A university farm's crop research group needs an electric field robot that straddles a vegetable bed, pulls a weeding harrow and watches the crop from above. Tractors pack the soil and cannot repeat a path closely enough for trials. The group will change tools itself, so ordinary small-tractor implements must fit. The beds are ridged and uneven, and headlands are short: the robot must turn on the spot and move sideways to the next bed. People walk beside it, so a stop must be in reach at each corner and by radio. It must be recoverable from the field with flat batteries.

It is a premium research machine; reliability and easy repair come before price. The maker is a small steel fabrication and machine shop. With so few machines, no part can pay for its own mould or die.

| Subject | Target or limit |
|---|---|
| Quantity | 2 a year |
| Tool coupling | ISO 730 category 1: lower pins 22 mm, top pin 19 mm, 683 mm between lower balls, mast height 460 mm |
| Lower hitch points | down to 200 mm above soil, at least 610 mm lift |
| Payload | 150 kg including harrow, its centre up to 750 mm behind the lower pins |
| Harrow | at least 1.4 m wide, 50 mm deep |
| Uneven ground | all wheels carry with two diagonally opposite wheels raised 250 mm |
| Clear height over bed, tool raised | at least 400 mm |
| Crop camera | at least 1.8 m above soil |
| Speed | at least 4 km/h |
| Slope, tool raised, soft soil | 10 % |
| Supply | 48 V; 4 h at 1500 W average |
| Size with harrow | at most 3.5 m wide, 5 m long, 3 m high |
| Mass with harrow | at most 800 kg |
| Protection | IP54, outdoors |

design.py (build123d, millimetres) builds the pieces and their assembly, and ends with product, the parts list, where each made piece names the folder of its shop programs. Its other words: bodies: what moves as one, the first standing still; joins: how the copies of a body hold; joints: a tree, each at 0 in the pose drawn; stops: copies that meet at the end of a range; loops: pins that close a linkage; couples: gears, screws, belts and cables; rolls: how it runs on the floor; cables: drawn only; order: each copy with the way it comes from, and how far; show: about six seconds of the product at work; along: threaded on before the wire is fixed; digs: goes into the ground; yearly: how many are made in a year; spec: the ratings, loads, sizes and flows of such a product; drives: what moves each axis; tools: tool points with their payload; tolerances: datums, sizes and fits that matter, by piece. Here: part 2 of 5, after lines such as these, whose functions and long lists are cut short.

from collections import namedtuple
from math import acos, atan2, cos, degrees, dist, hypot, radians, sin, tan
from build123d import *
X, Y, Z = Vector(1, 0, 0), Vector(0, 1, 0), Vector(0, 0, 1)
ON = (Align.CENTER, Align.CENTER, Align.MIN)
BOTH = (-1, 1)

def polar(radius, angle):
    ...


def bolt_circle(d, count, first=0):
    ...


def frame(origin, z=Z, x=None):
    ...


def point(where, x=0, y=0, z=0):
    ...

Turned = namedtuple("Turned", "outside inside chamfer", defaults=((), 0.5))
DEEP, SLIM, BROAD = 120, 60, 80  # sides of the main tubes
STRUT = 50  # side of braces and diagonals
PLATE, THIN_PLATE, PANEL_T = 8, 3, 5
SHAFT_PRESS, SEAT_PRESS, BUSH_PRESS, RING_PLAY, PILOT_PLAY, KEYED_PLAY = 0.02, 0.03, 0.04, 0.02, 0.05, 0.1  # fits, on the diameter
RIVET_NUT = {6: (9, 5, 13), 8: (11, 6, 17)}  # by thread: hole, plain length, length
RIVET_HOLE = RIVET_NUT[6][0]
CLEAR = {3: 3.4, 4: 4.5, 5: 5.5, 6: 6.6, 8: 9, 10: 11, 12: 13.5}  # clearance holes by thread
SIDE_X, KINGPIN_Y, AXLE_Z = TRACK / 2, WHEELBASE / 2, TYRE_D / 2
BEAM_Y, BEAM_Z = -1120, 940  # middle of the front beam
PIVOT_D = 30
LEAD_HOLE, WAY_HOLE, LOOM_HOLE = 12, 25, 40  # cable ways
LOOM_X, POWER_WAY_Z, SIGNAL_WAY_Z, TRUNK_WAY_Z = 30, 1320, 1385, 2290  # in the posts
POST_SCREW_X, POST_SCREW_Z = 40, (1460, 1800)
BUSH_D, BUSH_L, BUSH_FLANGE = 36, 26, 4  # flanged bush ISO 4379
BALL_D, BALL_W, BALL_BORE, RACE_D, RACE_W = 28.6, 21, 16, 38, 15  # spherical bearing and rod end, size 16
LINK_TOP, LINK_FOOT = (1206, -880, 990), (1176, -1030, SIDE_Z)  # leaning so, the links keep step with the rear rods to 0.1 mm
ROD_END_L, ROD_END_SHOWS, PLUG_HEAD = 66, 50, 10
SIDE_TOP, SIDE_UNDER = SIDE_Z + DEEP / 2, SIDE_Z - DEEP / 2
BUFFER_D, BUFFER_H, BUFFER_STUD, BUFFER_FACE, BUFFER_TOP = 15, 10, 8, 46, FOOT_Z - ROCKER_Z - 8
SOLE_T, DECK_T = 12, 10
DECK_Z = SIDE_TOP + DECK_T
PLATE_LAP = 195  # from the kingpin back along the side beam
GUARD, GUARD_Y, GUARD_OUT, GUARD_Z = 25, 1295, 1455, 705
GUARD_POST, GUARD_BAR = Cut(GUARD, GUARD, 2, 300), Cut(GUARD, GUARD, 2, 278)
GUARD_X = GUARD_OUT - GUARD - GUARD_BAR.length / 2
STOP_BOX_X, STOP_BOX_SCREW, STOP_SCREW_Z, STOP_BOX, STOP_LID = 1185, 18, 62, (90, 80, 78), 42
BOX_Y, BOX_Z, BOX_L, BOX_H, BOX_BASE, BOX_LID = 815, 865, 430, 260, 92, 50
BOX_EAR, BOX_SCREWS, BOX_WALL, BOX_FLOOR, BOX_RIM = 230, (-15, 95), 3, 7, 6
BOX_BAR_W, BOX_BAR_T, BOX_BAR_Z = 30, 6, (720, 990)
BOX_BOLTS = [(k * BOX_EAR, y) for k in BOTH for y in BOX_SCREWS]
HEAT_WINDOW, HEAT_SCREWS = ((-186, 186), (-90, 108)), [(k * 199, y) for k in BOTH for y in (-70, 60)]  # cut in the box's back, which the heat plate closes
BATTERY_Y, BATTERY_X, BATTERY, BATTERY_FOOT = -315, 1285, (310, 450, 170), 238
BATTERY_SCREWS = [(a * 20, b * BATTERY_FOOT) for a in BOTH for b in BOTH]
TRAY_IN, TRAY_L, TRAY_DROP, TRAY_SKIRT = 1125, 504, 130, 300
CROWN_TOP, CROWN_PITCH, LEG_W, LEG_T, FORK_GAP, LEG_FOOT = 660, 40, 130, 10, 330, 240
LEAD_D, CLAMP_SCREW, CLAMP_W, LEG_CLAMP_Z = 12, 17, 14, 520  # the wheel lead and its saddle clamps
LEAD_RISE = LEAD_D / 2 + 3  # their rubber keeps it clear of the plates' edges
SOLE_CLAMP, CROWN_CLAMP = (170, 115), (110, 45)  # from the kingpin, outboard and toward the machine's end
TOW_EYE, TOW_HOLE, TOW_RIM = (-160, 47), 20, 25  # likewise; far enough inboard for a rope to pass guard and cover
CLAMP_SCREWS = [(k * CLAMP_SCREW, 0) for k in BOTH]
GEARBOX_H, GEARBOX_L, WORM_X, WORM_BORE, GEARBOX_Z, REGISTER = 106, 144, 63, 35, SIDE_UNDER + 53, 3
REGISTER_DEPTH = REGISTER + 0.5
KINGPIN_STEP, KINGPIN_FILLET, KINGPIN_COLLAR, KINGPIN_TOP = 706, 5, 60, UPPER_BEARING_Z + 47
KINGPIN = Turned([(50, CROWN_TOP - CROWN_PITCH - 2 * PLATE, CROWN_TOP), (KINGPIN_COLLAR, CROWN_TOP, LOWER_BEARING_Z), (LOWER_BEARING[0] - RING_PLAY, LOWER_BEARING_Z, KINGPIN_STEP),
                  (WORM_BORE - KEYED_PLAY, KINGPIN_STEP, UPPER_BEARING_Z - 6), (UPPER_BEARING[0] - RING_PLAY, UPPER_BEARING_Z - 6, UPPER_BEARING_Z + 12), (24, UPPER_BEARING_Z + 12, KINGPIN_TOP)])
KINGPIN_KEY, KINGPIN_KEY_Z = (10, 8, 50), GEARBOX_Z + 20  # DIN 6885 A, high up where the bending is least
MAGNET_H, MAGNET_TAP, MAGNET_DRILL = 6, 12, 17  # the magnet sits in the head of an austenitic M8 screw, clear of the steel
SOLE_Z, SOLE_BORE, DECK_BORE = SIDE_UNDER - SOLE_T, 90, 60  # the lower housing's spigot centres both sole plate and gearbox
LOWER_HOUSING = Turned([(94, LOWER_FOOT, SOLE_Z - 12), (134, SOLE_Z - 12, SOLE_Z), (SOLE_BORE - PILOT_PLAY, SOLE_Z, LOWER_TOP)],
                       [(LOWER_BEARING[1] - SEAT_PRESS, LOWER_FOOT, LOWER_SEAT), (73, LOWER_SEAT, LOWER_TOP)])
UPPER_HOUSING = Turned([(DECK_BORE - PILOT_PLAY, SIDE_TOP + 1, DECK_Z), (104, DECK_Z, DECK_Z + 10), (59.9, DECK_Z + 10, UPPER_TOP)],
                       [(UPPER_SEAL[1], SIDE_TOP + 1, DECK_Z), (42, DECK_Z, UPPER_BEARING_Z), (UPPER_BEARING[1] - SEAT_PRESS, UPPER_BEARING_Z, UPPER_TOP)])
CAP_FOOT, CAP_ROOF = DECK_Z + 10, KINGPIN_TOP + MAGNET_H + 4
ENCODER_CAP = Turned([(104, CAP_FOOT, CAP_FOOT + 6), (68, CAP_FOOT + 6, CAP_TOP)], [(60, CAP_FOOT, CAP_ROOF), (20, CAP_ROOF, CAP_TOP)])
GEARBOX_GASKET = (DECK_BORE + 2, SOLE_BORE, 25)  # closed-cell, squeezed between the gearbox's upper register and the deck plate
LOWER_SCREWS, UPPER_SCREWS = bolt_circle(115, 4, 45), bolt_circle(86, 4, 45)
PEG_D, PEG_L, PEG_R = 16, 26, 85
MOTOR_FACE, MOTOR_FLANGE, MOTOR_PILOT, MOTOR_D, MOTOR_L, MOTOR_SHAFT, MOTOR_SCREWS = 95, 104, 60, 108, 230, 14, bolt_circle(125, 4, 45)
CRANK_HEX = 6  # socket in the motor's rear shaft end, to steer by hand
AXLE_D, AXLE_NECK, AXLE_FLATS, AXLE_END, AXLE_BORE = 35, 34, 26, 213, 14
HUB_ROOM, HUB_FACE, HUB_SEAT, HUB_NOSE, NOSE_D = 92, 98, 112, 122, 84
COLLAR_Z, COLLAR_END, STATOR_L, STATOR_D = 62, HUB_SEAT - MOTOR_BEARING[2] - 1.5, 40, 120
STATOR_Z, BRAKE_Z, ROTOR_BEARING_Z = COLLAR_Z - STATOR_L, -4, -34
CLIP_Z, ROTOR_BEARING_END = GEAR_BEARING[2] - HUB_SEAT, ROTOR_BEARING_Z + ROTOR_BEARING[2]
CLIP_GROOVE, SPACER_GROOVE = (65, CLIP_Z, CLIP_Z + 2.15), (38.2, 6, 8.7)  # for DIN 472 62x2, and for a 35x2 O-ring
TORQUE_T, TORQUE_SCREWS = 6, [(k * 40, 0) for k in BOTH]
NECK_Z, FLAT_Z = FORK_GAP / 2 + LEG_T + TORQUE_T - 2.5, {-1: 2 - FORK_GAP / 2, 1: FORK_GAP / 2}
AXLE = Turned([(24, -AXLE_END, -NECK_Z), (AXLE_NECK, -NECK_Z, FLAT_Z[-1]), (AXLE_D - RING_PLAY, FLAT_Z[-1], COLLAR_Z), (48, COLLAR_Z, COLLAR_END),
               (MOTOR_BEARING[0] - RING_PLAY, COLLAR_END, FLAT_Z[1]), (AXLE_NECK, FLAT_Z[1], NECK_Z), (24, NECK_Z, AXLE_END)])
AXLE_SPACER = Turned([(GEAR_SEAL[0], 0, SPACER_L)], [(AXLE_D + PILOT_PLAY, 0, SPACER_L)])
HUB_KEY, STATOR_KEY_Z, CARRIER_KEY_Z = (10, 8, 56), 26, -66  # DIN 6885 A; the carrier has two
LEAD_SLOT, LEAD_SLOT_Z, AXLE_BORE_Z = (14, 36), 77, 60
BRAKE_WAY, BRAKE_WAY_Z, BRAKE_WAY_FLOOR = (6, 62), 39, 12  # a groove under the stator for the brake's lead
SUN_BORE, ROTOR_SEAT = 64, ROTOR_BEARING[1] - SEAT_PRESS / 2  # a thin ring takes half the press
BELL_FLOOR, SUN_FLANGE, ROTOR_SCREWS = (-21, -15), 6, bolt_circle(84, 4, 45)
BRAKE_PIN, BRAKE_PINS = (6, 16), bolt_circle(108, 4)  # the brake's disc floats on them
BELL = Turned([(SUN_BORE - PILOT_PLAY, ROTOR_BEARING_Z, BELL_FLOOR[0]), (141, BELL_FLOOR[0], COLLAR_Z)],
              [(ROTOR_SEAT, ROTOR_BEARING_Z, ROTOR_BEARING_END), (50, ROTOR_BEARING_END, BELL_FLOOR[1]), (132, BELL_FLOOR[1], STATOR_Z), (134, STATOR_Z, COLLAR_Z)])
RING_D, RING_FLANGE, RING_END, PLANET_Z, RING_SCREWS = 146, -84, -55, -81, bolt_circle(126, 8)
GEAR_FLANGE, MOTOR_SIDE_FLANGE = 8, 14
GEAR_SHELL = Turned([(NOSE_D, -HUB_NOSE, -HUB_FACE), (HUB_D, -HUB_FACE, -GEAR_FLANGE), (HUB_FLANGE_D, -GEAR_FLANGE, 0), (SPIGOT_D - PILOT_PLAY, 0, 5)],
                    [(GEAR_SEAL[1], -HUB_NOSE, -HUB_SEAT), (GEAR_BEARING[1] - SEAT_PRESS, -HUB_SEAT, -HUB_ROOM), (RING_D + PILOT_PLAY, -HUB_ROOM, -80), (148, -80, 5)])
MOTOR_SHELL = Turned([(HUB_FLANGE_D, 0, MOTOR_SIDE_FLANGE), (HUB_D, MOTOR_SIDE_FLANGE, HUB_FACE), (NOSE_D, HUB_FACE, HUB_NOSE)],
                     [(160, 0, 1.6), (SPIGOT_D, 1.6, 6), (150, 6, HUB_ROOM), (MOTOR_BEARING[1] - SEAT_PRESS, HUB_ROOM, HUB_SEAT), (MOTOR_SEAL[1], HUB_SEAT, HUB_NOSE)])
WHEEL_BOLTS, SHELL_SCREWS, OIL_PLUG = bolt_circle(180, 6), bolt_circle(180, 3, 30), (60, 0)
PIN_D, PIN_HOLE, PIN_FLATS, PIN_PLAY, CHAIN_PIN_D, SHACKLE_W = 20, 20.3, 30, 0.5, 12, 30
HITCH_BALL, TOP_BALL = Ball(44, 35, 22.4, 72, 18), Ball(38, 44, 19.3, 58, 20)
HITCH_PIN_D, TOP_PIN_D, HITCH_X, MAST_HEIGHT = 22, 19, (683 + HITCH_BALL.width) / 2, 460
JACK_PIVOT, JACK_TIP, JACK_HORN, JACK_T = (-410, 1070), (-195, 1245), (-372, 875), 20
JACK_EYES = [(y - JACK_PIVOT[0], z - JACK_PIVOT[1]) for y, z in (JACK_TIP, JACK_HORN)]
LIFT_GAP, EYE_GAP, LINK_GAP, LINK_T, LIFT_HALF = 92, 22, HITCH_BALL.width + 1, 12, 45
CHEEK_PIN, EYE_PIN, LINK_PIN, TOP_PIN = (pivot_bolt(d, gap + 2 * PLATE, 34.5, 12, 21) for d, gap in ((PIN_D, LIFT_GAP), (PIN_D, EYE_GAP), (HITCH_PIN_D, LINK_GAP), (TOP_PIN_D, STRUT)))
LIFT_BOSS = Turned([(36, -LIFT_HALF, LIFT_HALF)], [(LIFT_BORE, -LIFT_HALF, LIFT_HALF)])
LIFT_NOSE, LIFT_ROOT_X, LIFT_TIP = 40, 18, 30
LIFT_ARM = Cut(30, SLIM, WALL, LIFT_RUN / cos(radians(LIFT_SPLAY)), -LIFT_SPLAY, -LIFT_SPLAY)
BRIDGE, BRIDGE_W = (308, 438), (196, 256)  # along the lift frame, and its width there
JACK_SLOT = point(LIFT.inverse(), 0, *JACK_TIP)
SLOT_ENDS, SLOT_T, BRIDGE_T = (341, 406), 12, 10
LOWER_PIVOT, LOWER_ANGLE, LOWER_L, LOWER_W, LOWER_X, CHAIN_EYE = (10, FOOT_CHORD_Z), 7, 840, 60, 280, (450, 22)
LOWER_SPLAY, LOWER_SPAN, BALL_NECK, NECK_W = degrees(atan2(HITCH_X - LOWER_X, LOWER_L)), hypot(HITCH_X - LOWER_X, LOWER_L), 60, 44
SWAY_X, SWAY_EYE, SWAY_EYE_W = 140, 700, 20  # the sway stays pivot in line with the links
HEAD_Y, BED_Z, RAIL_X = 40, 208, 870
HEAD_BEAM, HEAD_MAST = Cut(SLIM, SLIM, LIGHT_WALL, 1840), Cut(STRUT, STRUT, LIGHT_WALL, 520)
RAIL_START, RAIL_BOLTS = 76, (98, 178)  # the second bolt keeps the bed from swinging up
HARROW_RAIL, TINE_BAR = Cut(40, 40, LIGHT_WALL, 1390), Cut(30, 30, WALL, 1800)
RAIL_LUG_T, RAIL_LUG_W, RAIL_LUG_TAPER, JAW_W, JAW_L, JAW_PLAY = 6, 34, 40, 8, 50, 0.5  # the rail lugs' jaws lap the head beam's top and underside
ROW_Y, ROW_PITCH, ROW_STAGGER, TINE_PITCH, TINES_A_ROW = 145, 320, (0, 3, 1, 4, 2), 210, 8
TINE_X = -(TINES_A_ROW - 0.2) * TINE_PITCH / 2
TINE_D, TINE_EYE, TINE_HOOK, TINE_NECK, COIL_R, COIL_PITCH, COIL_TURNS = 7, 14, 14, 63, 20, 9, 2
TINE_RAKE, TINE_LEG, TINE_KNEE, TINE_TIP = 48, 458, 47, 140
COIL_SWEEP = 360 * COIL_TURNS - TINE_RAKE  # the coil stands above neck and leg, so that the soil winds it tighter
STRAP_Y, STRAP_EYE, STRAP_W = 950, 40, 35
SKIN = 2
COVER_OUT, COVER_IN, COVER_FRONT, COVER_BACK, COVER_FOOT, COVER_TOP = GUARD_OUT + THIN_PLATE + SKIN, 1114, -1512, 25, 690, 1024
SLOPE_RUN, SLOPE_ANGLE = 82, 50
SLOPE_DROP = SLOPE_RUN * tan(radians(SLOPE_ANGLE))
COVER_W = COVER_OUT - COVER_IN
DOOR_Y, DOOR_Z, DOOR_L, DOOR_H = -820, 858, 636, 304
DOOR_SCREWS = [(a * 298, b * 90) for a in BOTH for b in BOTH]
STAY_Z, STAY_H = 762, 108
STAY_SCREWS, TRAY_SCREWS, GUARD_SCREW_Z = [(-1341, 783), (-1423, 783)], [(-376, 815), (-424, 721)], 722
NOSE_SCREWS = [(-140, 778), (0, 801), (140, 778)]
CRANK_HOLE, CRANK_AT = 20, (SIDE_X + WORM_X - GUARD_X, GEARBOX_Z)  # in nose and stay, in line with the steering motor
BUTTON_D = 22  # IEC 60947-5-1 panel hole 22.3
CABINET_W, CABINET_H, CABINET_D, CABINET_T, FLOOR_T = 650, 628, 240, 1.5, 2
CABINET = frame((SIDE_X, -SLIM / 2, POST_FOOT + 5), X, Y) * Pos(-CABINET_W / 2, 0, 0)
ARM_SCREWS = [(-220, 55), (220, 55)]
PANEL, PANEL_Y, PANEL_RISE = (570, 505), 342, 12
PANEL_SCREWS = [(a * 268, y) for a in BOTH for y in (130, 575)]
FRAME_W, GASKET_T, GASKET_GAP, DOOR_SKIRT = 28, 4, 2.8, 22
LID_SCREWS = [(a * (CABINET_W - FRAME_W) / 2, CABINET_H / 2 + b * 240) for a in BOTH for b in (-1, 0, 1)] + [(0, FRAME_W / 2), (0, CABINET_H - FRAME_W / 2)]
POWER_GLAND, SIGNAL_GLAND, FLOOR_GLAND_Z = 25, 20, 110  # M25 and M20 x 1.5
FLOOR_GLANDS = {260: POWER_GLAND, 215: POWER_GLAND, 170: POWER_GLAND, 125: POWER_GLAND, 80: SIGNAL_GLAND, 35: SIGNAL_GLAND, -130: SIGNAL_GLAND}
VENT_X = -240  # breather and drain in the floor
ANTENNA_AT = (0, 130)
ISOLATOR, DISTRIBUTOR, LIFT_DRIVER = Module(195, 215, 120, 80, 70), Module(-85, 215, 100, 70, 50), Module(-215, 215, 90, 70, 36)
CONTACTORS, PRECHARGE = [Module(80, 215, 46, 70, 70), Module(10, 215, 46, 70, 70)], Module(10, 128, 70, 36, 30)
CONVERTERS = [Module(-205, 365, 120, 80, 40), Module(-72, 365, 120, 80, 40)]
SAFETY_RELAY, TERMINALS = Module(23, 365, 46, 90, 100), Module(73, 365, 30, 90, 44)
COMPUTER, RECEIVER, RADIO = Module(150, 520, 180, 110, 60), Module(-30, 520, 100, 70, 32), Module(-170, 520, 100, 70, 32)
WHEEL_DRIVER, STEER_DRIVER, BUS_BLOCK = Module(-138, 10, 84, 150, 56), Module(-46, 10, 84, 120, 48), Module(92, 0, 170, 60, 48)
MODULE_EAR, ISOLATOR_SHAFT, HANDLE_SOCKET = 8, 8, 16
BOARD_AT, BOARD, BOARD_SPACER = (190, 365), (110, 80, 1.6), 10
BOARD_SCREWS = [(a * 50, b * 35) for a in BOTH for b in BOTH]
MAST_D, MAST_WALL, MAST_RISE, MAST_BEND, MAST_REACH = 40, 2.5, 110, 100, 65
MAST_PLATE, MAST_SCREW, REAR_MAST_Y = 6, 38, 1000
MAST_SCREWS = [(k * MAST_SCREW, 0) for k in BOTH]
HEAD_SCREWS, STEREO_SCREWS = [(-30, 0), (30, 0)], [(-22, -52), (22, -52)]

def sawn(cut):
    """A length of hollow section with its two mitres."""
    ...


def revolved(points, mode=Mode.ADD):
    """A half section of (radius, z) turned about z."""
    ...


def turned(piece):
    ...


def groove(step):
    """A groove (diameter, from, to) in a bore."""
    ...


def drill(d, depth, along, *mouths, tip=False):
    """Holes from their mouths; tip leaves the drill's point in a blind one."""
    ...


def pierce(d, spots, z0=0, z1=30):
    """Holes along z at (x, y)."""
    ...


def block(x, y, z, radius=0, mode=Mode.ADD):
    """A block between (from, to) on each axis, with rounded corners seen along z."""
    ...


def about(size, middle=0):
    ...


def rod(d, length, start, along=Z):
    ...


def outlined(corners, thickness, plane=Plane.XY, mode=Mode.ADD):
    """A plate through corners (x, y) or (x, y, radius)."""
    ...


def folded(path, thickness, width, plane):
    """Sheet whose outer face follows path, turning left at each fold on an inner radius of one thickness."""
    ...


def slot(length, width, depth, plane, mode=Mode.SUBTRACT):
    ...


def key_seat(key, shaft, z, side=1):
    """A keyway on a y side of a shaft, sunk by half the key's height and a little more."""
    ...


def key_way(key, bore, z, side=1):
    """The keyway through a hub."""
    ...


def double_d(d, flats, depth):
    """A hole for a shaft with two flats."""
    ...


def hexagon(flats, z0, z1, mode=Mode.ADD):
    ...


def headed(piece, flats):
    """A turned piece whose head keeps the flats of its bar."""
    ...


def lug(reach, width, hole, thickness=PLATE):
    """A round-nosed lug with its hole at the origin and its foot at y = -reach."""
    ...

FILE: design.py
def clamp_holes(x, y):
    return [(x + across, y + along) for across, along in CLAMP_SCREWS]


def make_sole_plate():
    """Under the side beam's end, about the kingpin; carries the lower bearing and the gearbox. Its arm, outboard, holds the wheel lead; inboard it has a tow eye."""
    with BuildPart() as part:
        half, (x, y), edge = GEARBOX_L / 2, SOLE_CLAMP, 11
        side = [(BROAD / 2, -PLATE_LAP, 8), (BROAD / 2, -half - 40, 10), (half, -half + 6, 10), (half, half, 25)]
        root, tip = x - CLAMP_SCREW, x + CLAMP_SCREW + edge
        arm = [(half, half - 20, 8), (root, y - edge, 8), (tip, y - edge, 8), (tip, y + edge, 8), (root - 6, y + edge, 8), (half - 16, half, 8)]
        tow_x, tow_y = TOW_EYE
        eye = [(tow_x - TOW_RIM, tow_y + TOW_RIM, 20), (tow_x - TOW_RIM, tow_y - TOW_RIM, 20), (-half, tow_y - TOW_RIM, 15)]
        outlined(side[:3] + arm + eye + [(-a, b, r) for a, b, r in side[2::-1]], SOLE_T)
        pierce(TOW_HOLE, [TOW_EYE])
        pierce(SOLE_BORE, [(0, 0)])
        pierce(CLEAR[8], LOWER_SCREWS)
        pierce(6, clamp_holes(*SOLE_CLAMP))
    return part.part


def make_deck_plate():
    """On the side beam's end, about the kingpin; carries the upper bearing and the guard."""
    with BuildPart() as part:
        nose = GUARD_Y - KINGPIN_Y + GUARD / 2
        side = [(BROAD / 2, -PLATE_LAP, 8), (BROAD / 2, -60, 10), (55, -35, 10), (55, nose, 8)]
        outlined(side + [(-x, y, r) for x, y, r in side[::-1]], DECK_T)
        pierce(DECK_BORE, [(0, 0)])
        pierce(8, UPPER_SCREWS)
    return part.part


def make_stop_peg():
    with BuildPart() as part:
        Cylinder(PEG_D / 2, PEG_L, align=ON)
    return part.part


def make_guard_post():
    with BuildPart() as part:
        sawn(GUARD_POST)
        drill(CLEAR[5], GUARD, -X, (GUARD / 2, 0, GUARD_SCREW_Z - GUARD_Z))
    return part.part


def make_guard_bar():
    with BuildPart() as part:
        sawn(GUARD_BAR)
        start = GUARD_X - GUARD_BAR.length / 2
        drill(CLEAR[5], GUARD, Y, *[(0, -GUARD / 2, STOP_BOX_X + k * STOP_BOX_SCREW - start) for k in BOTH])
    return part.part


def make_box_bar():
    with BuildPart() as part:
        block(about(BOX_BAR_W), [z - BOX_Z for z in BOX_BAR_Z], (0, BOX_BAR_T), 3)
        pierce(6, [(0, y) for y in BOX_SCREWS])
    return part.part


def make_heat_plate():
    """The outside back of a driver box: the controllers sit on it, and it sheds their heat to the air and the side beam."""
    with BuildPart() as part:
        (left, right), (foot, top) = HEAT_WINDOW
        side = [(right + 22, foot - 14, 10), (BOX_EAR + 13, BOX_SCREWS[0] - 14, 10), (BOX_EAR + 13, top + 14, 10)]
        outlined(side + [(-x, y, r) for x, y, r in side[::-1]], PANEL_T)
        pierce(CLEAR[6], BOX_BOLTS)
        pierce(4, HEAT_SCREWS + [spot for module in (WHEEL_DRIVER, STEER_DRIVER, BUS_BLOCK) for spot in ears(module)])
    return part.part


def make_battery_tray():
    """About the middle of the side beam's top; x outward. Its skirt carries the side cover."""
    with BuildPart() as part:
        out = COVER_OUT - SKIN - SIDE_X
        folded([(out, THIN_PLATE - TRAY_DROP), (out, THIN_PLATE), (TRAY_IN - SIDE_X, THIN_PLATE)], THIN_PLATE, TRAY_L, Plane.XZ.offset(-TRAY_L / 2))
        for k in BOTH:
            block((out - 3 * THIN_PLATE, out), (k * TRAY_SKIRT / 2, k * TRAY_L / 2), (-TRAY_DROP, THIN_PLATE), mode=Mode.SUBTRACT)
        pierce(CLEAR[6], BATTERY_SCREWS)
        drill(RIVET_HOLE, THIN_PLATE, -X, *[(out, BATTERY_Y - y, z - SIDE_TOP) for y, z in TRAY_SCREWS])
    return part.part


# ================================================================ fork and steering
def make_fork_leg():
    """About the axle, which enters the slot from below."""
    with BuildPart() as part:
        half, top, foot, jaw = LEG_W / 2, CROWN_TOP - AXLE_Z, LEG_FOOT - AXLE_Z, AXLE_FLATS / 2 + 0.2
        seat = (AXLE_NECK ** 2 / 4 - jaw ** 2) ** 0.5
        outlined([(jaw + 2, foot), (half - 25, foot, 10), (half, foot + 25, 10), (half, top), (-half, top), (-half, foot + 25, 10), (25 - half, foot, 10),
                  (-jaw - 2, foot), (-jaw, foot + 4), (-jaw, seat), (jaw, seat), (jaw, foot + 4)], LEG_T)
        double_d(AXLE_NECK, 2 * jaw, LEG_T)
        pierce(8, TORQUE_SCREWS)
        pierce(6, clamp_holes(0, LEG_CLAMP_Z - AXLE_Z))
    return part.part


def make_torque_plate():
    """Closes the leg's slot round the axle's flats, and seats the nut."""
    with BuildPart() as part:
        end = TORQUE_SCREWS[1][0] + 12
        side = [(22, -26, 10), (end, -12, 8), (end, 12, 8), (22, 26, 10)]
        outlined(side + [(-x, -y, r) for x, y, r in side], TORQUE_T)
        double_d(AXLE_NECK + 0.3, AXLE_FLATS + 0.2, TORQUE_T)
        pierce(CLEAR[8], TORQUE_SCREWS)
    return part.part


def make_crown_plate():
    """Both plates of a fork are alike; the upper one carries a clamp of the wheel lead."""
    with BuildPart() as part:
        block(about(FORK_GAP), about(LEG_W), (0, PLATE))
        pierce(KINGPIN.outside[0][0] + 0.3, [(0, 0)])
        pierce(6, clamp_holes(*CROWN_CLAMP))
    return part.part


def make_kingpin():
    with BuildPart() as part:
        turned(KINGPIN)
        fillet(part.edges().filter_by(GeomType.CIRCLE).filter_by_position(Axis.Z, KINGPIN_STEP - 0.1, KINGPIN_STEP + 0.1).sort_by(SortBy.RADIUS)[0], KINGPIN_FILLET)
        key_seat(KINGPIN_KEY, WORM_BORE, KINGPIN_KEY_Z)
        drill(8, MAGNET_TAP, -Z, (0, 0, KINGPIN_TOP))
        drill(6.8, MAGNET_DRILL, -Z, (0, 0, KINGPIN_TOP), tip=True)
    return part.part


def make_lower_housing():
    with BuildPart() as part:
        turned(LOWER_HOUSING)
        pierce(CLEAR[8], LOWER_SCREWS, SOLE_Z - 12, SOLE_Z)
    return part.part


def make_upper_housing():
    with BuildPart() as part:
        turned(UPPER_HOUSING)
        pierce(CLEAR[8], UPPER_SCREWS, DECK_Z, CAP_FOOT)
    return part.part


def make_gearbox_gasket():
    """Keeps rain out of the hollow shaft's keyway, which leads down to the lower bearing."""
    return make_ring(*GEARBOX_GASKET)


def make_encoder_cap():
    with BuildPart() as part:
        turned(ENCODER_CAP)
        pierce(CLEAR[8], UPPER_SCREWS, CAP_FOOT, CAP_FOOT + 6)
    return part.part


# ================================================================ wheel hub
def make_axle():
    with BuildPart() as part:
        turned(AXLE)
        for end in BOTH:
            for side in BOTH:
                block((side * AXLE_FLATS / 2, side * 20), about(40), (FLAT_Z[end], end * NECK_Z), mode=Mode.SUBTRACT)
        key_seat(HUB_KEY, AXLE_D, STATOR_KEY_Z)
        for side in BOTH:
            key_seat(HUB_KEY, AXLE_D, CARRIER_KEY_Z, side)
        drill(AXLE_BORE, AXLE_END - AXLE_BORE_Z, -Z, (0, 0, AXLE_END), tip=True)
        slot(LEAD_SLOT[1], LEAD_SLOT[0], 30, Plane((0, 0, LEAD_SLOT_Z), x_dir=Z, z_dir=-Y))
        slot(BRAKE_WAY[1], BRAKE_WAY[0], 20, Plane((0, -BRAKE_WAY_FLOOR, BRAKE_WAY_Z), x_dir=Z, z_dir=-Y))
    return part.part


def make_axle_spacer():
    with BuildPart() as part:
        turned(AXLE_SPACER)
        groove(SPACER_GROOVE)
    return part.part


def make_rotor_bell():
    with BuildPart() as part:
        turned(BELL)
        pierce(5, ROTOR_SCREWS, *BELL_FLOOR)
        pierce(BRAKE_PIN[0] - SHAFT_PRESS, BRAKE_PINS, *BELL_FLOOR)
    return part.part


def make_gear_shell():
    with BuildPart() as part:
        turned(GEAR_SHELL)
        pierce(CLEAR[8], WHEEL_BOLTS, -GEAR_FLANGE, 0)
        pierce(5, SHELL_SCREWS, -GEAR_FLANGE, 0)
        pierce(CLEAR[6], RING_SCREWS, -HUB_FACE, -HUB_ROOM)
        groove(CLIP_GROOVE)
    return part.part


def make_motor_shell():
    with BuildPart() as part:
        turned(MOTOR_SHELL)
        pierce(8, WHEEL_BOLTS, 0, MOTOR_SIDE_FLANGE)
        pierce(CLEAR[5], SHELL_SCREWS, 0, MOTOR_SIDE_FLANGE)
        pierce(8, [OIL_PLUG], HUB_ROOM, HUB_FACE)
    return part.part


# ================================================================ lift
def make_jack_arm():
    """A bell crank about its pivot: the actuator pushes the horn, the tip raises the lift frame."""
    with BuildPart() as part:
        with BuildSketch() as outline:
            Circle(38)
            for y, z in JACK_EYES:
                reach = hypot(y, z)
                lean = acos((38 - 24) / reach)
                with Locations(Rot(0, 0, degrees(atan2(z, y)))):
                    Polygon(*[(x + r * cos(lean), k * r * sin(lean)) for x, r, k in ((0, 38, -1), (reach, 24, -1), (reach, 24, 1), (0, 38, 1))], align=None)
                with Locations((y, z)):
                    Circle(24)
            fillet([v for v in outline.vertices() if 40 < Vector(v).length < 80], 20)
        extrude(outline.sketch, JACK_T)
        pierce(LIFT_BOSS.outside[0][0] + 0.3, [(0, 0)])
        pierce(PIN_HOLE, JACK_EYES)
    return part.part


def make_cheek_pin():
    with BuildPart() as part:
        headed(CHEEK_PIN, PIN_FLATS)
    return part.part


def make_eye_pin():
    with BuildPart() as part:
        headed(EYE_PIN, PIN_FLATS)
    return part.part


def make_link_pin():
    with BuildPart() as part:
        headed(LINK_PIN, PIN_FLATS)
    return part.part


def make_top_pin():
    with BuildPart() as part:
        headed(TOP_PIN, PIN_FLATS)
    return part.part


def make_lift_boss():
    with BuildPart() as part:
        turned(LIFT_BOSS)
    return part.part


def make_nose_lug():
    with BuildPart() as part:
        lug(LIFT_NOSE, 56, LIFT_BOSS.outside[0][0] + 0.3)
    return part.part


def make_nose_plate():
    with BuildPart() as part:
        block(about(80), about(70), (0, PLATE), 4)
    return part.part


def make_lift_arm():
    with BuildPart() as part:
        sawn(LIFT_ARM)
        drill(6.6, SLIM, Y, (0, -SLIM / 2, 14))  # drain
    return part.part


def make_lift_arm_cap():
    with BuildPart() as part:
        block(about(LIFT_ARM.w + 4), about(SLIM + 4), (0, PANEL_T), 5)
    return part.part


def make_lift_bridge():
    with BuildPart() as part:
        side = [(w / 2, y, 5) for w, y in zip(BRIDGE_W, BRIDGE)]
        outlined(side + [(-x, y, r) for x, y, r in side[::-1]], BRIDGE_T)
    return part.part


def make_slot_lug():
    with BuildPart() as part:
        (start, stop), z = SLOT_ENDS, JACK_SLOT.Z
        outlined([(start - 28, SLIM / 2), (start - 28, z - 26, 20), (stop + 28, z - 26, 20), (stop + 28, SLIM / 2)], SLOT_T)
        slot(stop - start + PIN_HOLE, PIN_HOLE, SLOT_T, Plane(((start + stop) / 2, z, 0)))
    return part.part


def make_chain_lug():
    with BuildPart() as part:
        outlined([(-SLIM / 2, -LIFT_TIP), (SLIM / 2, -LIFT_TIP), (14, 18, 10), (-14, 18, 10)], PLATE)
        pierce(CHAIN_PIN_D + 0.3, [(0, 0)])
    return part.part


def make_lower_link():
    """Between the necks of its two weld-on ball ends."""
    with BuildPart() as part:
        (x, y), half, start, stop = CHAIN_EYE, LOWER_W / 2, BALL_NECK, LOWER_SPAN - BALL_NECK
        edge = [(start, NECK_W / 2), (start + 120, half), (stop - 50, half), (stop, NECK_W / 2)]
        outlined([(a, -b) for a, b in edge] + edge[:1:-1] + [(x + 50, half), (x, y + 26, 25), (x - 50, half)] + edge[1::-1], LINK_T)
        pierce(CLEAR[12], [CHAIN_EYE, (SWAY_EYE, 0)])
    return part.part


# ================================================================ harrow
def make_head_beam():
    with BuildPart() as part:
        sawn(HEAD_BEAM)
        drill(10, 5, -X, (SLIM / 2, 0, HEAD_BEAM.length / 2))  # vent into the mast
    return part.part


def make_head_mast():
    with BuildPart() as part:
        sawn(HEAD_MAST)
    return part.part


def make_head_cap():
    with BuildPart() as part:
        block(about(90), about(70), (0, PLATE), 5)
    return part.part


def make_hitch_lug():
    with BuildPart() as part:
        top = BED_Z - SLIM / 2
        outlined([(HEAD_Y - 25, top), (-34, -27, 22), (23, -27, 22), (HEAD_Y + 25, top)], PLATE)
        pierce(HITCH_PIN_D + 0.3, [(0, 0)])
    return part.part


def make_rail_lug():
    """About the rear bolt. Its fork is welded round three sides of the head beam, and keeps that square under the tines' pull."""
    with BuildPart() as part:
        first, last = RAIL_BOLTS
        face, mouth = HEAD_Y + SLIM / 2 - last, (SLIM + JAW_PLAY) / 2
        lug(-face, RAIL_LUG_W, CLEAR[12], RAIL_LUG_T)
        side = [(RAIL_LUG_W / 2, face + RAIL_LUG_TAPER), (mouth + JAW_W, face + 4, 10), (mouth + JAW_W, face - JAW_L + 10, 10),
                (mouth + 3, face - JAW_L), (mouth, face - JAW_L), (mouth, face, 2 * HEAD_BEAM.wall)]
        outlined(side + [(-x, *rest) for x, *rest in side[::-1]], RAIL_LUG_T)
        pierce(CLEAR[12], [(0, first - last)], 0, RAIL_LUG_T)
    return part.part


def make_strap_lug():
    with BuildPart() as part:
        lug(STRAP_EYE, 32, CLEAR[10])
    return part.part


def make_harrow_rail():
    with BuildPart() as part:
        sawn(HARROW_RAIL)
        drill(CLEAR[12], HARROW_RAIL.h, Y, *[(0, -HARROW_RAIL.h / 2, y - RAIL_START) for y in RAIL_BOLTS])
    return part.part


def tine_spots(stagger):
    return [TINE_X + (k + stagger / len(ROW_STAGGER)) * TINE_PITCH for k in range(TINES_A_ROW)]


def make_tine_bar(stagger=0):
    """Bars of stagger 0 and 1 serve, end for end, as 4 and 3."""
    with BuildPart() as part:
        sawn(TINE_BAR)
        drill(CLEAR[10], TINE_BAR.w, X, *[(-TINE_BAR.w / 2, 0, TINE_BAR.length / 2 + x) for x in tine_spots(stagger)])
    return part.part


def make_second_tine_bar():
    return make_tine_bar(1)


def make_middle_tine_bar():
    return make_tine_bar(2)


def make_tine():
    """About its bolt, under the bar: an open eye, two coils, a trailing leg and a tip that stands upright."""
    with BuildPart() as part:
        z, turns = -TINE_D / 2, COIL_SWEEP / 360
        heading = lambda angle: Vector(0, *polar(1, -angle))
        with BuildLine() as eye:
            Line((-TINE_EYE, TINE_HOOK, z), (-TINE_EYE, 0, z))
            ThreePointArc((-TINE_EYE, 0, z), (0, -TINE_EYE, z), (TINE_EYE, 0, z))
            neck = Line((TINE_EYE, 0, z), (TINE_EYE, TINE_NECK, z))
        with BuildLine() as coil:
            add(Helix(COIL_PITCH, COIL_PITCH * turns, COIL_R, lefthand=True, mode=Mode.PRIVATE).moved(frame(neck @ 1 + Z * COIL_R, -X, -Z)))
        with BuildLine() as prong:
            leg = Line(coil.wire() @ 1, coil.wire() @ 1 + heading(TINE_RAKE) * TINE_LEG)
            knee = TangentArc(leg @ 1, leg @ 1 + heading(TINE_RAKE + TINE_KNEE / 2) * 2 * COIL_R * sin(radians(TINE_KNEE / 2)), tangent=leg % 1)
            Line(knee @ 1, knee @ 1 + (knee % 1) * TINE_TIP)
        for path, along in ((eye, -Y), (coil, Y), (prong, heading(TINE_RAKE))):
            with BuildSketch(Plane(path.wire() @ 0, x_dir=X, z_dir=along)) as wire:
                Circle(TINE_D / 2)
            sweep(wire.sketch, path.wire(), is_frenet=path is coil)
    return part.part

# ================================================================ side cover
def make_cover_side():
    """Side and top in one; x and y are the machine's y and z, z runs inward from the outer face."""
    with BuildPart() as part:
        folded([(0, COVER_FOOT), (0, COVER_TOP), (-COVER_W, COVER_TOP)], SKIN, COVER_BACK - COVER_FRONT, Plane((COVER_FRONT, 0, 0), x_dir=-Z, z_dir=X))
        knee = COVER_FRONT + SLOPE_RUN
        fold, edge = COVER_TOP - 2 * SKIN, knee + SKIN * sin(radians(SLOPE_ANGLE))
        outlined([(COVER_FRONT, COVER_TOP - SLOPE_DROP), (knee - 2 * SKIN / tan(radians(SLOPE_ANGLE)), fold), (edge, fold), (edge, COVER_TOP), (COVER_FRONT, COVER_TOP)], COVER_W, mode=Mode.SUBTRACT)
        block((-BROAD / 2 - 8, COVER_BACK), about(20, COVER_TOP), about(BROAD + 20, COVER_OUT - SIDE_X), mode=Mode.SUBTRACT)
        block((BEAM_Y - 100, LINK_TOP[1] + 50), about(20, COVER_TOP), (COVER_OUT - SIDE_X, COVER_W), mode=Mode.SUBTRACT)  # the front beam's end rises here
        block(about(DOOR_L - 76, DOOR_Y), about(DOOR_H - 14, DOOR_Z), (0, SKIN), 15, Mode.SUBTRACT)
        pierce(6.4, [(DOOR_Y + y, DOOR_Z + z) for y, z in DOOR_SCREWS], 0, SKIN)
        pierce(CLEAR[6], STAY_SCREWS + TRAY_SCREWS, 0, SKIN)
        pierce(CLEAR[5], [(-GUARD_Y, GUARD_SCREW_Z)], 0, SKIN)
    return part.part


def make_cover_nose():
    """Front and slope in one; x runs outward from the guard's middle, y is the machine's z, z runs back from the front face."""
    with BuildPart() as part:
        inner, outer = COVER_IN + SKIN - GUARD_X, COVER_OUT - SKIN - GUARD_X
        folded([(0, COVER_FOOT), (0, COVER_TOP - SLOPE_DROP), (-SLOPE_RUN, COVER_TOP)], SKIN, outer - inner, Plane((inner, 0, 0), x_dir=-Z, z_dir=X))
        block((outer - 92, outer - 18), (COVER_FOOT - 19, COVER_FOOT), (0, SKIN))
        pierce(CLEAR[6], NOSE_SCREWS, 0, SKIN)
        pierce(CRANK_HOLE, [CRANK_AT], 0, SKIN)
        with Locations(BUTTON_SEAT):
            Cylinder(BUTTON_D / 2 + 0.15, 4 * SKIN, mode=Mode.SUBTRACT)
    return part.part


BUTTON_SEAT = frame((0, COVER_TOP - SLOPE_DROP / 2, SLOPE_RUN / 2), (0, cos(radians(SLOPE_ANGLE)), -sin(radians(SLOPE_ANGLE))), X)


def make_cover_cheek():
    with BuildPart() as part:
        back, top = BEAM_Y - 110, COVER_TOP - SKIN
        outlined([(COVER_FRONT, COVER_FOOT), (back, COVER_FOOT, 10), (back, top), (COVER_FRONT + SLOPE_RUN - SKIN / tan(radians(SLOPE_ANGLE)), top), (COVER_FRONT, COVER_TOP - SLOPE_DROP)], SKIN)
    return part.part


def make_cover_door():
    with BuildPart() as part:
        block(about(DOOR_L), about(DOOR_H), (0, SKIN), 22)
        pierce(CLEAR[5], DOOR_SCREWS)
    return part.part


def make_cover_stay():
    """A U from the guard's posts to the nose, in the nose's axes."""
    with BuildPart() as part:
        half, post = GUARD_BAR.length / 2 + GUARD + THIN_PLATE, -GUARD_Y - COVER_FRONT - SKIN
        depth = post + GUARD / 2
        folded([(-half, depth), (-half, 0), (half, 0), (half, depth)], THIN_PLATE, STAY_H, Plane.XZ.offset(-STAY_Z - STAY_H / 2))
        pierce(RIVET_HOLE, NOSE_SCREWS)
        pierce(CRANK_HOLE, [CRANK_AT])
        drill(RIVET_HOLE, THIN_PLATE, -X, *[(half, z, y - COVER_FRONT - SKIN) for y, z in STAY_SCREWS])
        drill(CLEAR[5], 2 * half, X, (-half, GUARD_SCREW_Z, post))
    return part.part


# ================================================================ cabinet
def ears(module):
    return [(module.x + k * (module.w / 2 - 12), module.y + k * (module.h / 2 + MODULE_EAR)) for k in BOTH]


PANEL_MODULES = [ISOLATOR, *CONTACTORS, PRECHARGE, DISTRIBUTOR, LIFT_DRIVER, *CONVERTERS, SAFETY_RELAY, TERMINALS, COMPUTER, RECEIVER, RADIO]


def make_cabinet_shell():
    with BuildPart() as part:
        half, foot = CABINET_W / 2, point(CABINET).Z
        folded([(-half, CABINET_D), (-half, 0), (half, 0), (half, CABINET_D)], CABINET_T, CABINET_H, Plane.XZ.offset(-CABINET_H))
        pierce(CLEAR[6], ARM_SCREWS + PANEL_SCREWS, 0, CABINET_T)
        drill(CLEAR[6], CABINET_T, -X, *[(half, z - foot, POST_SCREW_X) for z in POST_SCREW_Z])
        drill(LOOM_HOLE, CABINET_T, -X, *[(half, z - foot, LOOM_X) for z in (POWER_WAY_Z, SIGNAL_WAY_Z)])
    return part.part


def make_cabinet_roof():
    with BuildPart() as part:
        block(about(CABINET_W), (0, CABINET_D), (0, CABINET_T), 2)
        pierce(16.5, [ANTENNA_AT])
    return part.part


def make_cabinet_floor():
    with BuildPart() as part:
        block(about(CABINET_W), (0, CABINET_D), (0, FLOOR_T), 2)
        for x, thread in {**FLOOR_GLANDS, VENT_X: SIGNAL_GLAND}.items():
            pierce(thread + 0.4, [(x, FLOOR_GLAND_Z)])
    return part.part


def make_door_frame():
    with BuildPart() as part:
        block(about(CABINET_W), (-FLOOR_T, CABINET_H + CABINET_T), (0, THIN_PLATE), 3)
        block(about(CABINET_W - 2 * FRAME_W), about(CABINET_H - 2 * FRAME_W, CABINET_H / 2), (0, THIN_PLATE), 10, Mode.SUBTRACT)
        pierce(RIVET_HOLE, LID_SCREWS)
    return part.part


def make_door_gasket():
    with BuildPart() as part:
        block(about(CABINET_W - 4), about(CABINET_H - 4, CABINET_H / 2), (0, GASKET_T), 3)
        block(about(CABINET_W - 2 * FRAME_W), about(CABINET_H - 2 * FRAME_W, CABINET_H / 2), (0, GASKET_T), 10, Mode.SUBTRACT)
        pierce(RIVET_HOLE + 5, LID_SCREWS)
    return part.part


def make_cabinet_door():
    """A shallow pan, its face on z = 0, that laps over the frame."""
    with BuildPart() as part:
        half_w, half_h, bend = CABINET_W / 2 + 5, CABINET_H / 2 + 7, 2 * CABINET_T + 1
        folded([(-half_w, DOOR_SKIRT), (-half_w, 0), (half_w, 0), (half_w, DOOR_SKIRT)], CABINET_T, 2 * (half_h - bend), Plane.XZ.offset(bend - half_h))
        folded([(-half_h, DOOR_SKIRT), (-half_h, 0), (half_h, 0), (half_h, DOOR_SKIRT)], CABINET_T, 2 * (half_w - bend), Plane.YZ.offset(bend - half_w))
        pierce(CLEAR[6], [(x, y - CABINET_H / 2) for x, y in LID_SCREWS], 0, CABINET_T)
        pierce(2 * ISOLATOR_SHAFT, [(ISOLATOR.x, CABINET_H / 2 - ISOLATOR.y)], 0, CABINET_T)
    return part.part


def make_mounting_panel():
    with BuildPart() as part:
        block(about(PANEL[0]), about(PANEL[1], PANEL_Y), (0, PANEL_T), 5)
        pierce(6, PANEL_SCREWS)
        pierce(4, [spot for module in PANEL_MODULES for spot in ears(module)])
        pierce(3, [(BOARD_AT[0] + x, BOARD_AT[1] + y) for x, y in BOARD_SCREWS])
    return part.part


def make_interface_board():
    with BuildPart() as part:
        block(about(BOARD[0]), about(BOARD[1]), (0, BOARD[2]))
        pierce(3.2, BOARD_SCREWS)
    return part.part


# ================================================================ camera masts
def make_camera_mast():
    with BuildPart() as part:
        with BuildLine(Plane.YZ) as path:
            FilletPolyline((0, 0), (0, MAST_RISE + MAST_BEND), (-MAST_BEND - MAST_REACH, MAST_RISE + MAST_BEND), radius=MAST_BEND)
        with BuildSketch() as section:
            Circle(MAST_D / 2)
            Circle(MAST_D / 2 - MAST_WALL, mode=Mode.SUBTRACT)
        sweep(section.sketch, path.wire())
    return part.part


def make_mast_foot():
    with BuildPart() as part:
        block(about(2 * MAST_SCREW + 22), about(STRUT + 4), (0, MAST_PLATE), 6)
        pierce(WAY_HOLE + 7, [(0, 0)])
        pierce(CLEAR[6], MAST_SCREWS)
    return part.part


def make_mast_head():
    with BuildPart() as part:
        block(about(78), (-66, 28), (0, MAST_PLATE), 8)
        pierce(WAY_HOLE, [(0, 0)])
        pierce(CLEAR[5], HEAD_SCREWS + STEREO_SCREWS)
    return part.part


# ================================================================ standard parts
CAP_HEAD = {3: 5.5, 4: 7, 5: 8.5, 6: 10, 8: 13, 16: 24}
HEX = {5: (8, 3.5), 8: (13, 5.3), 10: (16, 6.4), 12: (18, 7.5), 16: (24, 10), 24: (36, 15)}  # across flats, head
NUT_H = {5: 4.7, 10: 8.4, 12: 10.8, 16: 14.8, 24: 21.5}
WASHER = {12: (13, 37, 3), 16: (17, 30, 3), 24: (25, 44, 4)}
CIRCLIP = {20: (19, 24, 1.2)}  # DIN 471: groove, outside, thickness


def make_cap_screw(d, length):
    with BuildPart() as part:
        turned(Turned([(d, -length, 0), (CAP_HEAD[d], 0, d)], (), 0.1 * d))
        with BuildSketch(Plane.XY.offset(d)):
            RegularPolygon(0.4 * d, 6, major_radius=False)
        extrude(amount=-0.55 * d, mode=Mode.SUBTRACT)
    return part.part


def make_button_screw(d, length):
    with BuildPart() as part:
        head, high = {5: 4.75, 6: 5.25, 8: 7}[d], 0.55 * d
        revolved([(0, -length), (d / 2, -length), (d / 2, 0), (head, 0), (head, 0.15 * high), (0.8 * head, 0.65 * high), (0.45 * head, high), (0, high)])
        with BuildSketch(Plane.XY.offset(high)):
            RegularPolygon(0.3 * d, 6, major_radius=False)
        extrude(amount=-0.6 * high, mode=Mode.SUBTRACT)
    return part.part


def make_set_screw(d, length):
    with BuildPart() as part:
        rod(d, length, (0, 0, -length))
        chamfer(part.edges().sort_by(Axis.Z)[0], 0.1 * d)
        hexagon(d / 2, -length / 2, 0, Mode.SUBTRACT)
    return part.part


def make_hex_bolt(d, length):
    with BuildPart() as part:
        rod(d, length, (0, 0, -length))
        hexagon(HEX[d][0], 0, HEX[d][1])
    return part.part


def make_magnet_screw():
    with BuildPart() as part:
        rod(8, 10, (0, 0, -10))
        hexagon(HEX[8][0], 0, MAGNET_H)
    return part.part


def make_rivet_nut(d, head=0):
    """Flush, or closed and with a head that serves as a spacer. The collar that forms behind the wall is left out."""
    hole, plain, length = RIVET_NUT[d]
    with BuildPart() as part:
        rod(hole, length + 3 * bool(head), (0, 0, 0), -Z)
        if head:
            rod(hole + 4, head, (0, 0, 0))
        pierce(d, [(0, 0)], -length, 0)
        pierce(d + 1, [(0, 0)], -plain, head)
    return part.part


def make_tine_bolt():
    with BuildPart() as part:
        turned(Turned([(10, -55, 0), (40, 0, 3)]))
        hexagon(HEX[10][0], 3, 3 + HEX[10][1])
    return part.part


def make_lock_nut(d):
    with BuildPart() as part:
        hexagon(HEX[d][0], 0, NUT_H[d])
        rod(0.9 * HEX[d][0], 0.3 * d, (0, 0, NUT_H[d]))
        pierce(d, [(0, 0)], 0, 2 * d)
    return part.part


def make_thin_nut(d):
    with BuildPart() as part:
        hexagon(HEX[d][0], 0, d / 2)
        pierce(d, [(0, 0)])
    return part.part


def make_ring(bore, outside, width):
    with BuildPart() as part:
        Cylinder(outside / 2, width, align=ON)
        if bore:
            pierce(bore, [(0, 0)], 0, width)
    return part.part


def make_board_spacer():
    with BuildPart() as part:
        hexagon(5.5, 0, BOARD_SPACER)
        rod(3, 5, (0, 0, -5))
        pierce(3, [(0, 0)], 3, BOARD_SPACER)
    return part.part


def make_clinch_nut():
    with BuildPart() as part:
        turned(Turned([(6.4, -0.9, 0), (8.7, 0, 2)], [(5, -0.9, 2)], 0))
    return part.part


def make_key(key):
    with BuildPart() as part:
        slot(key[2], key[0], key[1], Plane.XY, Mode.ADD)
    return part.part


def make_clevis_pin(d, grip):
    """Head on z = 0, circlip groove just past the grip."""
    with BuildPart() as part:
        root, outside, width = CIRCLIP[d]
        start = -grip - PIN_PLAY
        turned(Turned([(d, start - 6, start - width - 0.1), (root, start - width - 0.1, start), (d, start, 0), (1.5 * d, 0, d / 4)], (), 0))
        chamfer(part.edges().group_by(Axis.Z)[0] + part.edges().group_by(Axis.Z)[-1], 1)
    return part.part


def make_circlip(d):
    with BuildPart() as part:
        root, outside, width = CIRCLIP[d]
        Cylinder(outside / 2, width, align=ON)
        block((root / 2 - 2, root / 2 + 3.8), about(9), (0, width), 1)
        pierce(root, [(0, 0)])
        block((0, outside), about(2), (0, width), mode=Mode.SUBTRACT)
        pierce(1.7, [(root / 2 + 1.8, k * 2.7) for k in BOTH])
    return part.part


def make_bore_circlip():
    with BuildPart() as part:
        outside = CLIP_GROOVE[0]
        Cylinder(outside / 2, 2, align=ON)
        pierce(outside - 9, [(0, 0)])
        block((0, outside), about(14), (0, 2), mode=Mode.SUBTRACT)
        pierce(2, [polar(outside / 2 - 2.5, k * 19) for k in BOTH])
    return part.part


def make_ball_ring(size, outer):
    """One ring of a sealed ball bearing (bore, outside, width); the outer takes balls and seals."""
    bore, outside, width = size
    race = bore + 0.3 * (outside - bore)
    with BuildPart() as part:
        if outer:
            lip = outside / 2 - 0.15 * (outside - bore)
            revolved([(race / 2 + 0.03, 0.5), (lip, 0.5), (lip, 0), (outside / 2, 0), (outside / 2, width), (lip, width), (lip, width - 0.5), (race / 2 + 0.03, width - 0.5)])
        else:
            turned(Turned([(race, 0, width)], [(bore, 0, width)], 0))
    return part.part


def make_taper_ring(size, cup):
    """Cone with rollers, or cup; the cone's back face is z = 0."""
    bore, outside, width = size
    race = lambda z: outside / 2 - 2 - z * tan(radians(12))
    with BuildPart() as part:
        if cup:
            revolved([(race(0.2 * width) + 0.03, 0.2 * width), (outside / 2, 0.2 * width), (outside / 2, width), (race(width) + 0.03, width)])
        else:
            revolved([(bore / 2, 0), (bore / 2 + 6, 0), (race(1.5), 1.5), (race(0.9 * width), 0.9 * width), (bore / 2, 0.9 * width)])
    return part.part


def make_lip_seal(shaft, outside, width):
    with BuildPart() as part:
        r, rim = shaft / 2, outside / 2 + 0.1
        revolved([(r + 1.5, 0), (rim, 0), (rim, width), (rim - 1.5, width), (rim - 1.5, 1.5), (r + 2.5, 1.5), (r + 2.5, width - 1), (r, width - 2)])
    return part.part


def make_o_ring(bore):
    with BuildPart() as part:
        Torus(bore / 2 + 1, 1)
    return part.part


def make_pivot_bush():
    with BuildPart() as part:
        turned(Turned([(BUSH_D + BUSH_PRESS, BUSH_FLANGE - BUSH_L, 0), (46, 0, BUSH_FLANGE)], [(PIVOT_D + 0.04, BUSH_FLANGE - BUSH_L, BUSH_FLANGE)]))
    return part.part


def make_buffer():
    with BuildPart() as part:
        turned(Turned([(4, -BUFFER_STUD, 0), (BUFFER_D, 0, BUFFER_H)], (), 0))
    return part.part


def make_tube_plug(cut):
    """The ribs that grip the tube are left out."""
    with BuildPart() as part:
        block(about(cut.w), about(cut.h), (0, 5), 2 * cut.wall)
        block(about(cut.w - 2 * cut.wall), about(cut.h - 2 * cut.wall), (-15, 0), cut.wall)
        block(about(cut.w - 4 * cut.wall), about(cut.h - 4 * cut.wall), (-15, 1), mode=Mode.SUBTRACT)
    return part.part


def make_unit_housing(unit):
    with BuildPart() as part:
        with BuildSketch():
            Ellipse(unit.length / 2, unit.width / 2)
        extrude(amount=unit.flange)
        boss = unit.width / 2 - 3
        revolved([(0, unit.flange), (boss, unit.flange), (boss - 1, unit.body - 3), (boss - 4, unit.body), (0, unit.body)])
        pierce(unit.bore + 12.06, [(0, 0)], 0, unit.height)
        pierce(10, unit.screws)
    return part.part


def make_unit_ring(unit):
    with BuildPart() as part:
        turned(Turned([(unit.bore + 12, 3, unit.height)], [(unit.bore, 3, unit.height)]))
    return part.part


def make_ball():
    with BuildPart() as part:
        Sphere(BALL_D / 2)
        Box(BALL_D + 2, BALL_D + 2, BALL_W, mode=Mode.INTERSECT)
        pierce(BALL_BORE, [(0, 0)], -BALL_W, BALL_W)
    return part.part


def make_ball_race():
    with BuildPart() as part:
        Cylinder(RACE_D / 2, RACE_W)
        Sphere(BALL_D / 2 + 0.03, mode=Mode.SUBTRACT)
    return part.part


def make_rod_end():
    with BuildPart() as part:
        Cylinder(RACE_D / 2, RACE_W)
        rod(BALL_BORE, ROD_END_L + 4 - 17, (17, 0, 0), X)
        Sphere(BALL_D / 2 + 0.03, mode=Mode.SUBTRACT)
    return part.part


def make_hitch_ball(ball):
    with BuildPart() as part:
        Sphere(ball.d / 2)
        Cylinder(ball.bore / 2 + 2, ball.width)
        Box(ball.d + 2, ball.d + 2, ball.width, mode=Mode.INTERSECT)
        pierce(ball.bore, [(0, 0)], -ball.width, ball.width)
    return part.part


def ball_eye(ball, x=0):
    """An eye across z with its ball's seat."""
    with Locations((x, 0, 0)):
        Cylinder(ball.eye_d / 2, ball.eye_w)
        Sphere(ball.d / 2 + 0.03, mode=Mode.SUBTRACT)


def make_ball_end():
    with BuildPart() as part:
        block((0, BALL_NECK), about(NECK_W), about(LINK_T))
        ball_eye(HITCH_BALL)
    return part.part


def make_lead_clamp():
    """A saddle over a slit rubber ring, for a cable that lies along y."""
    with BuildPart() as part:
        block(about(2 * CLAMP_SCREW + CLAMP_W), about(CLAMP_W), (0, 1.5), 4)
        block(about(LEAD_D + 4), about(CLAMP_W), (0, LEAD_RISE))
        rod(LEAD_D + 4, CLAMP_W, (0, -CLAMP_W / 2, LEAD_RISE), Y)
        drill(LEAD_D, CLAMP_W, Y, (0, -CLAMP_W / 2, LEAD_RISE))
        pierce(CLEAR[6], CLAMP_SCREWS)
    return part.part


# ================================================================ bought drives
def make_gearbox_case():
    """Worm gearbox size 063, about its output; the worm lies along y."""
    with BuildPart() as part:
        half, high = GEARBOX_L / 2, GEARBOX_H / 2
        block((-half, WORM_X + 39), (-half, half), (-high, high), 8)
        for z in (-30, 0, 30):
            for y in (-34, 34):
                for x in ((-half, 7 - half), (WORM_X + 34, WORM_X + 39)):
                    block(x, about(54, y), about(20, z), mode=Mode.SUBTRACT)
        rod(70, MOTOR_FACE - half, (WORM_X, half, 0), Y)
        block(about(MOTOR_FLANGE, WORM_X), (MOTOR_FACE - 10, MOTOR_FACE), about(MOTOR_FLANGE))
        Cylinder(52, 40, mode=Mode.SUBTRACT)
        Cylinder(25.05, GEARBOX_H, mode=Mode.SUBTRACT)
        drill(MOTOR_PILOT + PILOT_PLAY, REGISTER_DEPTH, -Y, (WORM_X, MOTOR_FACE, 0))
        drill(36, 90, Y, (WORM_X, -45, 0))
        drill(25.1, MOTOR_FACE + 62, Y, (WORM_X, -62, 0))
        for side in BOTH:
            drill(SOLE_BORE, REGISTER_DEPTH, -side * Z, (0, 0, side * high))
            drill(8, 20, -side * Z, *[(x, y, side * high) for x, y in LOWER_SCREWS])
        drill(8, 10, -Y, *[(WORM_X + x, MOTOR_FACE, z) for x, z in MOTOR_SCREWS])
    return part.part


def make_worm_wheel():
    with BuildPart() as part:
        high = GEARBOX_H / 2 - 1.5
        revolved([(WORM_BORE / 2, -high), (25, -high), (25, -19.9), (28, -19.9), (28, -6), (40, -6), (40, -12), (48.5, -12),
                  (48.5, 12), (40, 12), (40, 6), (28, 6), (28, 19.9), (25, 19.9), (25, high), (WORM_BORE / 2, high)])
        key_way(KINGPIN_KEY, WORM_BORE, (-high, high))
    return part.part


def make_worm():
    """Along z, its hollow end toward the motor; the thread is drawn as rings."""
    with BuildPart() as part:
        thread = [spot for z in range(-24, 24, 6) for spot in ((10, z), (14, z + 2), (14, z + 3.5), (10, z + 5.5))]
        revolved([(0, -61), (12.5, -61), (12.5, -44.9), (16, -44.9), (16, -38), (10, -38), *thread, (10, 38), (16, 38), (16, 44.9), (12.5, 44.9), (12.5, MOTOR_FACE - 2), (0, MOTOR_FACE - 2)])
        pierce(MOTOR_SHAFT, [(0, 0)], MOTOR_FACE - 32, MOTOR_FACE)
        block(about(5), (0, MOTOR_SHAFT / 2 + 2.3), (MOTOR_FACE - 32, MOTOR_FACE), mode=Mode.SUBTRACT)
    return part.part


def make_steering_motor():
    """Planetary head and brushless motor, from the face of the flange."""
    with BuildPart() as part:
        block(about(MOTOR_FLANGE), about(MOTOR_FLANGE), (0, 10), 8)
        turned(Turned([(84, 10, 78), (MOTOR_D, 78, MOTOR_L - 26), (MOTOR_D - 3, MOTOR_L - 26, MOTOR_L - 24), (MOTOR_D, MOTOR_L - 24, MOTOR_L)], (), 3))
        rod(MOTOR_PILOT, REGISTER, (0, 0, 0), -Z)
        pierce(30, [(0, 0)], -REGISTER, 0)
        pierce(15.1, [(0, 0)], 0, 8)
        pierce(24.1, [(0, 0)], 7.9, 40)
        pierce(CLEAR[8], MOTOR_SCREWS, 0, 10)
        pierce(8, bolt_circle(76, 2, 90), MOTOR_L - 3, MOTOR_L)
        pierce(24, [(0, 0)], MOTOR_L - 2, MOTOR_L)
        hexagon(CRANK_HEX, MOTOR_L - 14, MOTOR_L, Mode.SUBTRACT)
        for side in BOTH:
            rod(20, 10, (side * (MOTOR_D / 2 - 4), 0, MOTOR_L - 48), side * X)
    return part.part


def make_motor_shaft():
    with BuildPart() as part:
        turned(Turned([(MOTOR_SHAFT, -28, 0), (15, 0, 8), (24, 8, 39.9)]))
        block(about(5), (0, MOTOR_SHAFT / 2 + 2), (-26, -4))
    return part.part


def make_steering_encoder():
    with BuildPart() as part:
        turned(Turned([(20, -12, 0), (38, 0, 26), (14, 26, 36)], (), 1))
    return part.part


def make_stator():
    with BuildPart() as part:
        turned(Turned([(56, 0, 3), (STATOR_D, 3, STATOR_L - 3), (56, STATOR_L - 3, STATOR_L)], [(AXLE_D + KEYED_PLAY, 0, STATOR_L)], 0))
        with BuildSketch(Plane.XY.offset(3)):
            with PolarLocations(STATOR_D / 2 - 8, 18):
                Rectangle(20, 3)
        extrude(amount=STATOR_L - 6, mode=Mode.SUBTRACT)
        key_way(HUB_KEY, AXLE_D, (0, STATOR_L))
    return part.part


def make_brake():
    """Coil, springs and armature on one side of the disc, the counter plate on the other, on one hub."""
    with BuildPart() as part:
        turned(Turned([(44, ROTOR_BEARING_END, BRAKE_Z - 9), (100, BRAKE_Z - 9, BRAKE_Z - 5), (46, BRAKE_Z - 5, BRAKE_Z), (STATOR_D, BRAKE_Z, STATOR_Z)], [(AXLE_D + KEYED_PLAY, ROTOR_BEARING_END, STATOR_Z)]))
        key_way(HUB_KEY, AXLE_D, (BRAKE_Z, STATOR_Z))
        block(about(BRAKE_WAY[0]), (-32, 0), (STATOR_Z - 14, STATOR_Z), mode=Mode.SUBTRACT)  # where its lead enters
    return part.part


def make_brake_disc():
    """The pack of discs is drawn as one."""
    with BuildPart() as part:
        turned(Turned([(STATOR_D, BRAKE_Z - 4.9, BRAKE_Z - 0.1)], [(49, BRAKE_Z - 4.9, BRAKE_Z - 0.1)]))
        pierce(BRAKE_PIN[0] + KEYED_PLAY, BRAKE_PINS, BELL_FLOOR[1], BRAKE_Z)
    return part.part


def make_sun():
    with BuildPart() as part:
        flange, floor = (BELL_FLOOR[0] - SUN_FLANGE, BELL_FLOOR[0]), ROTOR_BEARING_Z - 0.1
        turned(Turned([(56, PLANET_Z, floor - 3), (72, floor - 3, flange[0]), (96, *flange)], [(51, PLANET_Z, floor), (SUN_BORE, floor, flange[1])]))
        pierce(CLEAR[5], ROTOR_SCREWS, *flange)
    return part.part


def make_planet_carrier():
    with BuildPart() as part:
        plate, nose = (2 - HUB_ROOM, PLANET_Z - 1), ROTOR_BEARING_Z - 2
        turned(Turned([(50, CLIP_Z, plate[0]), (110, *plate), (50, plate[1], nose), (46, nose, ROTOR_BEARING_Z)], [(AXLE_D + KEYED_PLAY, CLIP_Z, ROTOR_BEARING_Z)]))
        for x, y in bolt_circle(96, 3, 90):
            rod(12, 23, (x, y, plate[1]))
            for z in (PLANET_Z, PLANET_Z + 12):
                rod(39, 11, (x, y, z))
        for side in BOTH:
            key_way(HUB_KEY, AXLE_D, (CLIP_Z, ROTOR_BEARING_Z), side)
    return part.part


def make_ring_gear():
    """Its flange is screwed to the gear shell's end wall."""
    with BuildPart() as part:
        turned(Turned([(RING_D, -HUB_ROOM, RING_END)], [(113, -HUB_ROOM, RING_FLANGE), (136, RING_FLANGE, RING_END - 1.5), (60, RING_END - 1.5, RING_END)], 0.3))
        pierce(6, RING_SCREWS, -HUB_ROOM, RING_FLANGE)
    return part.part
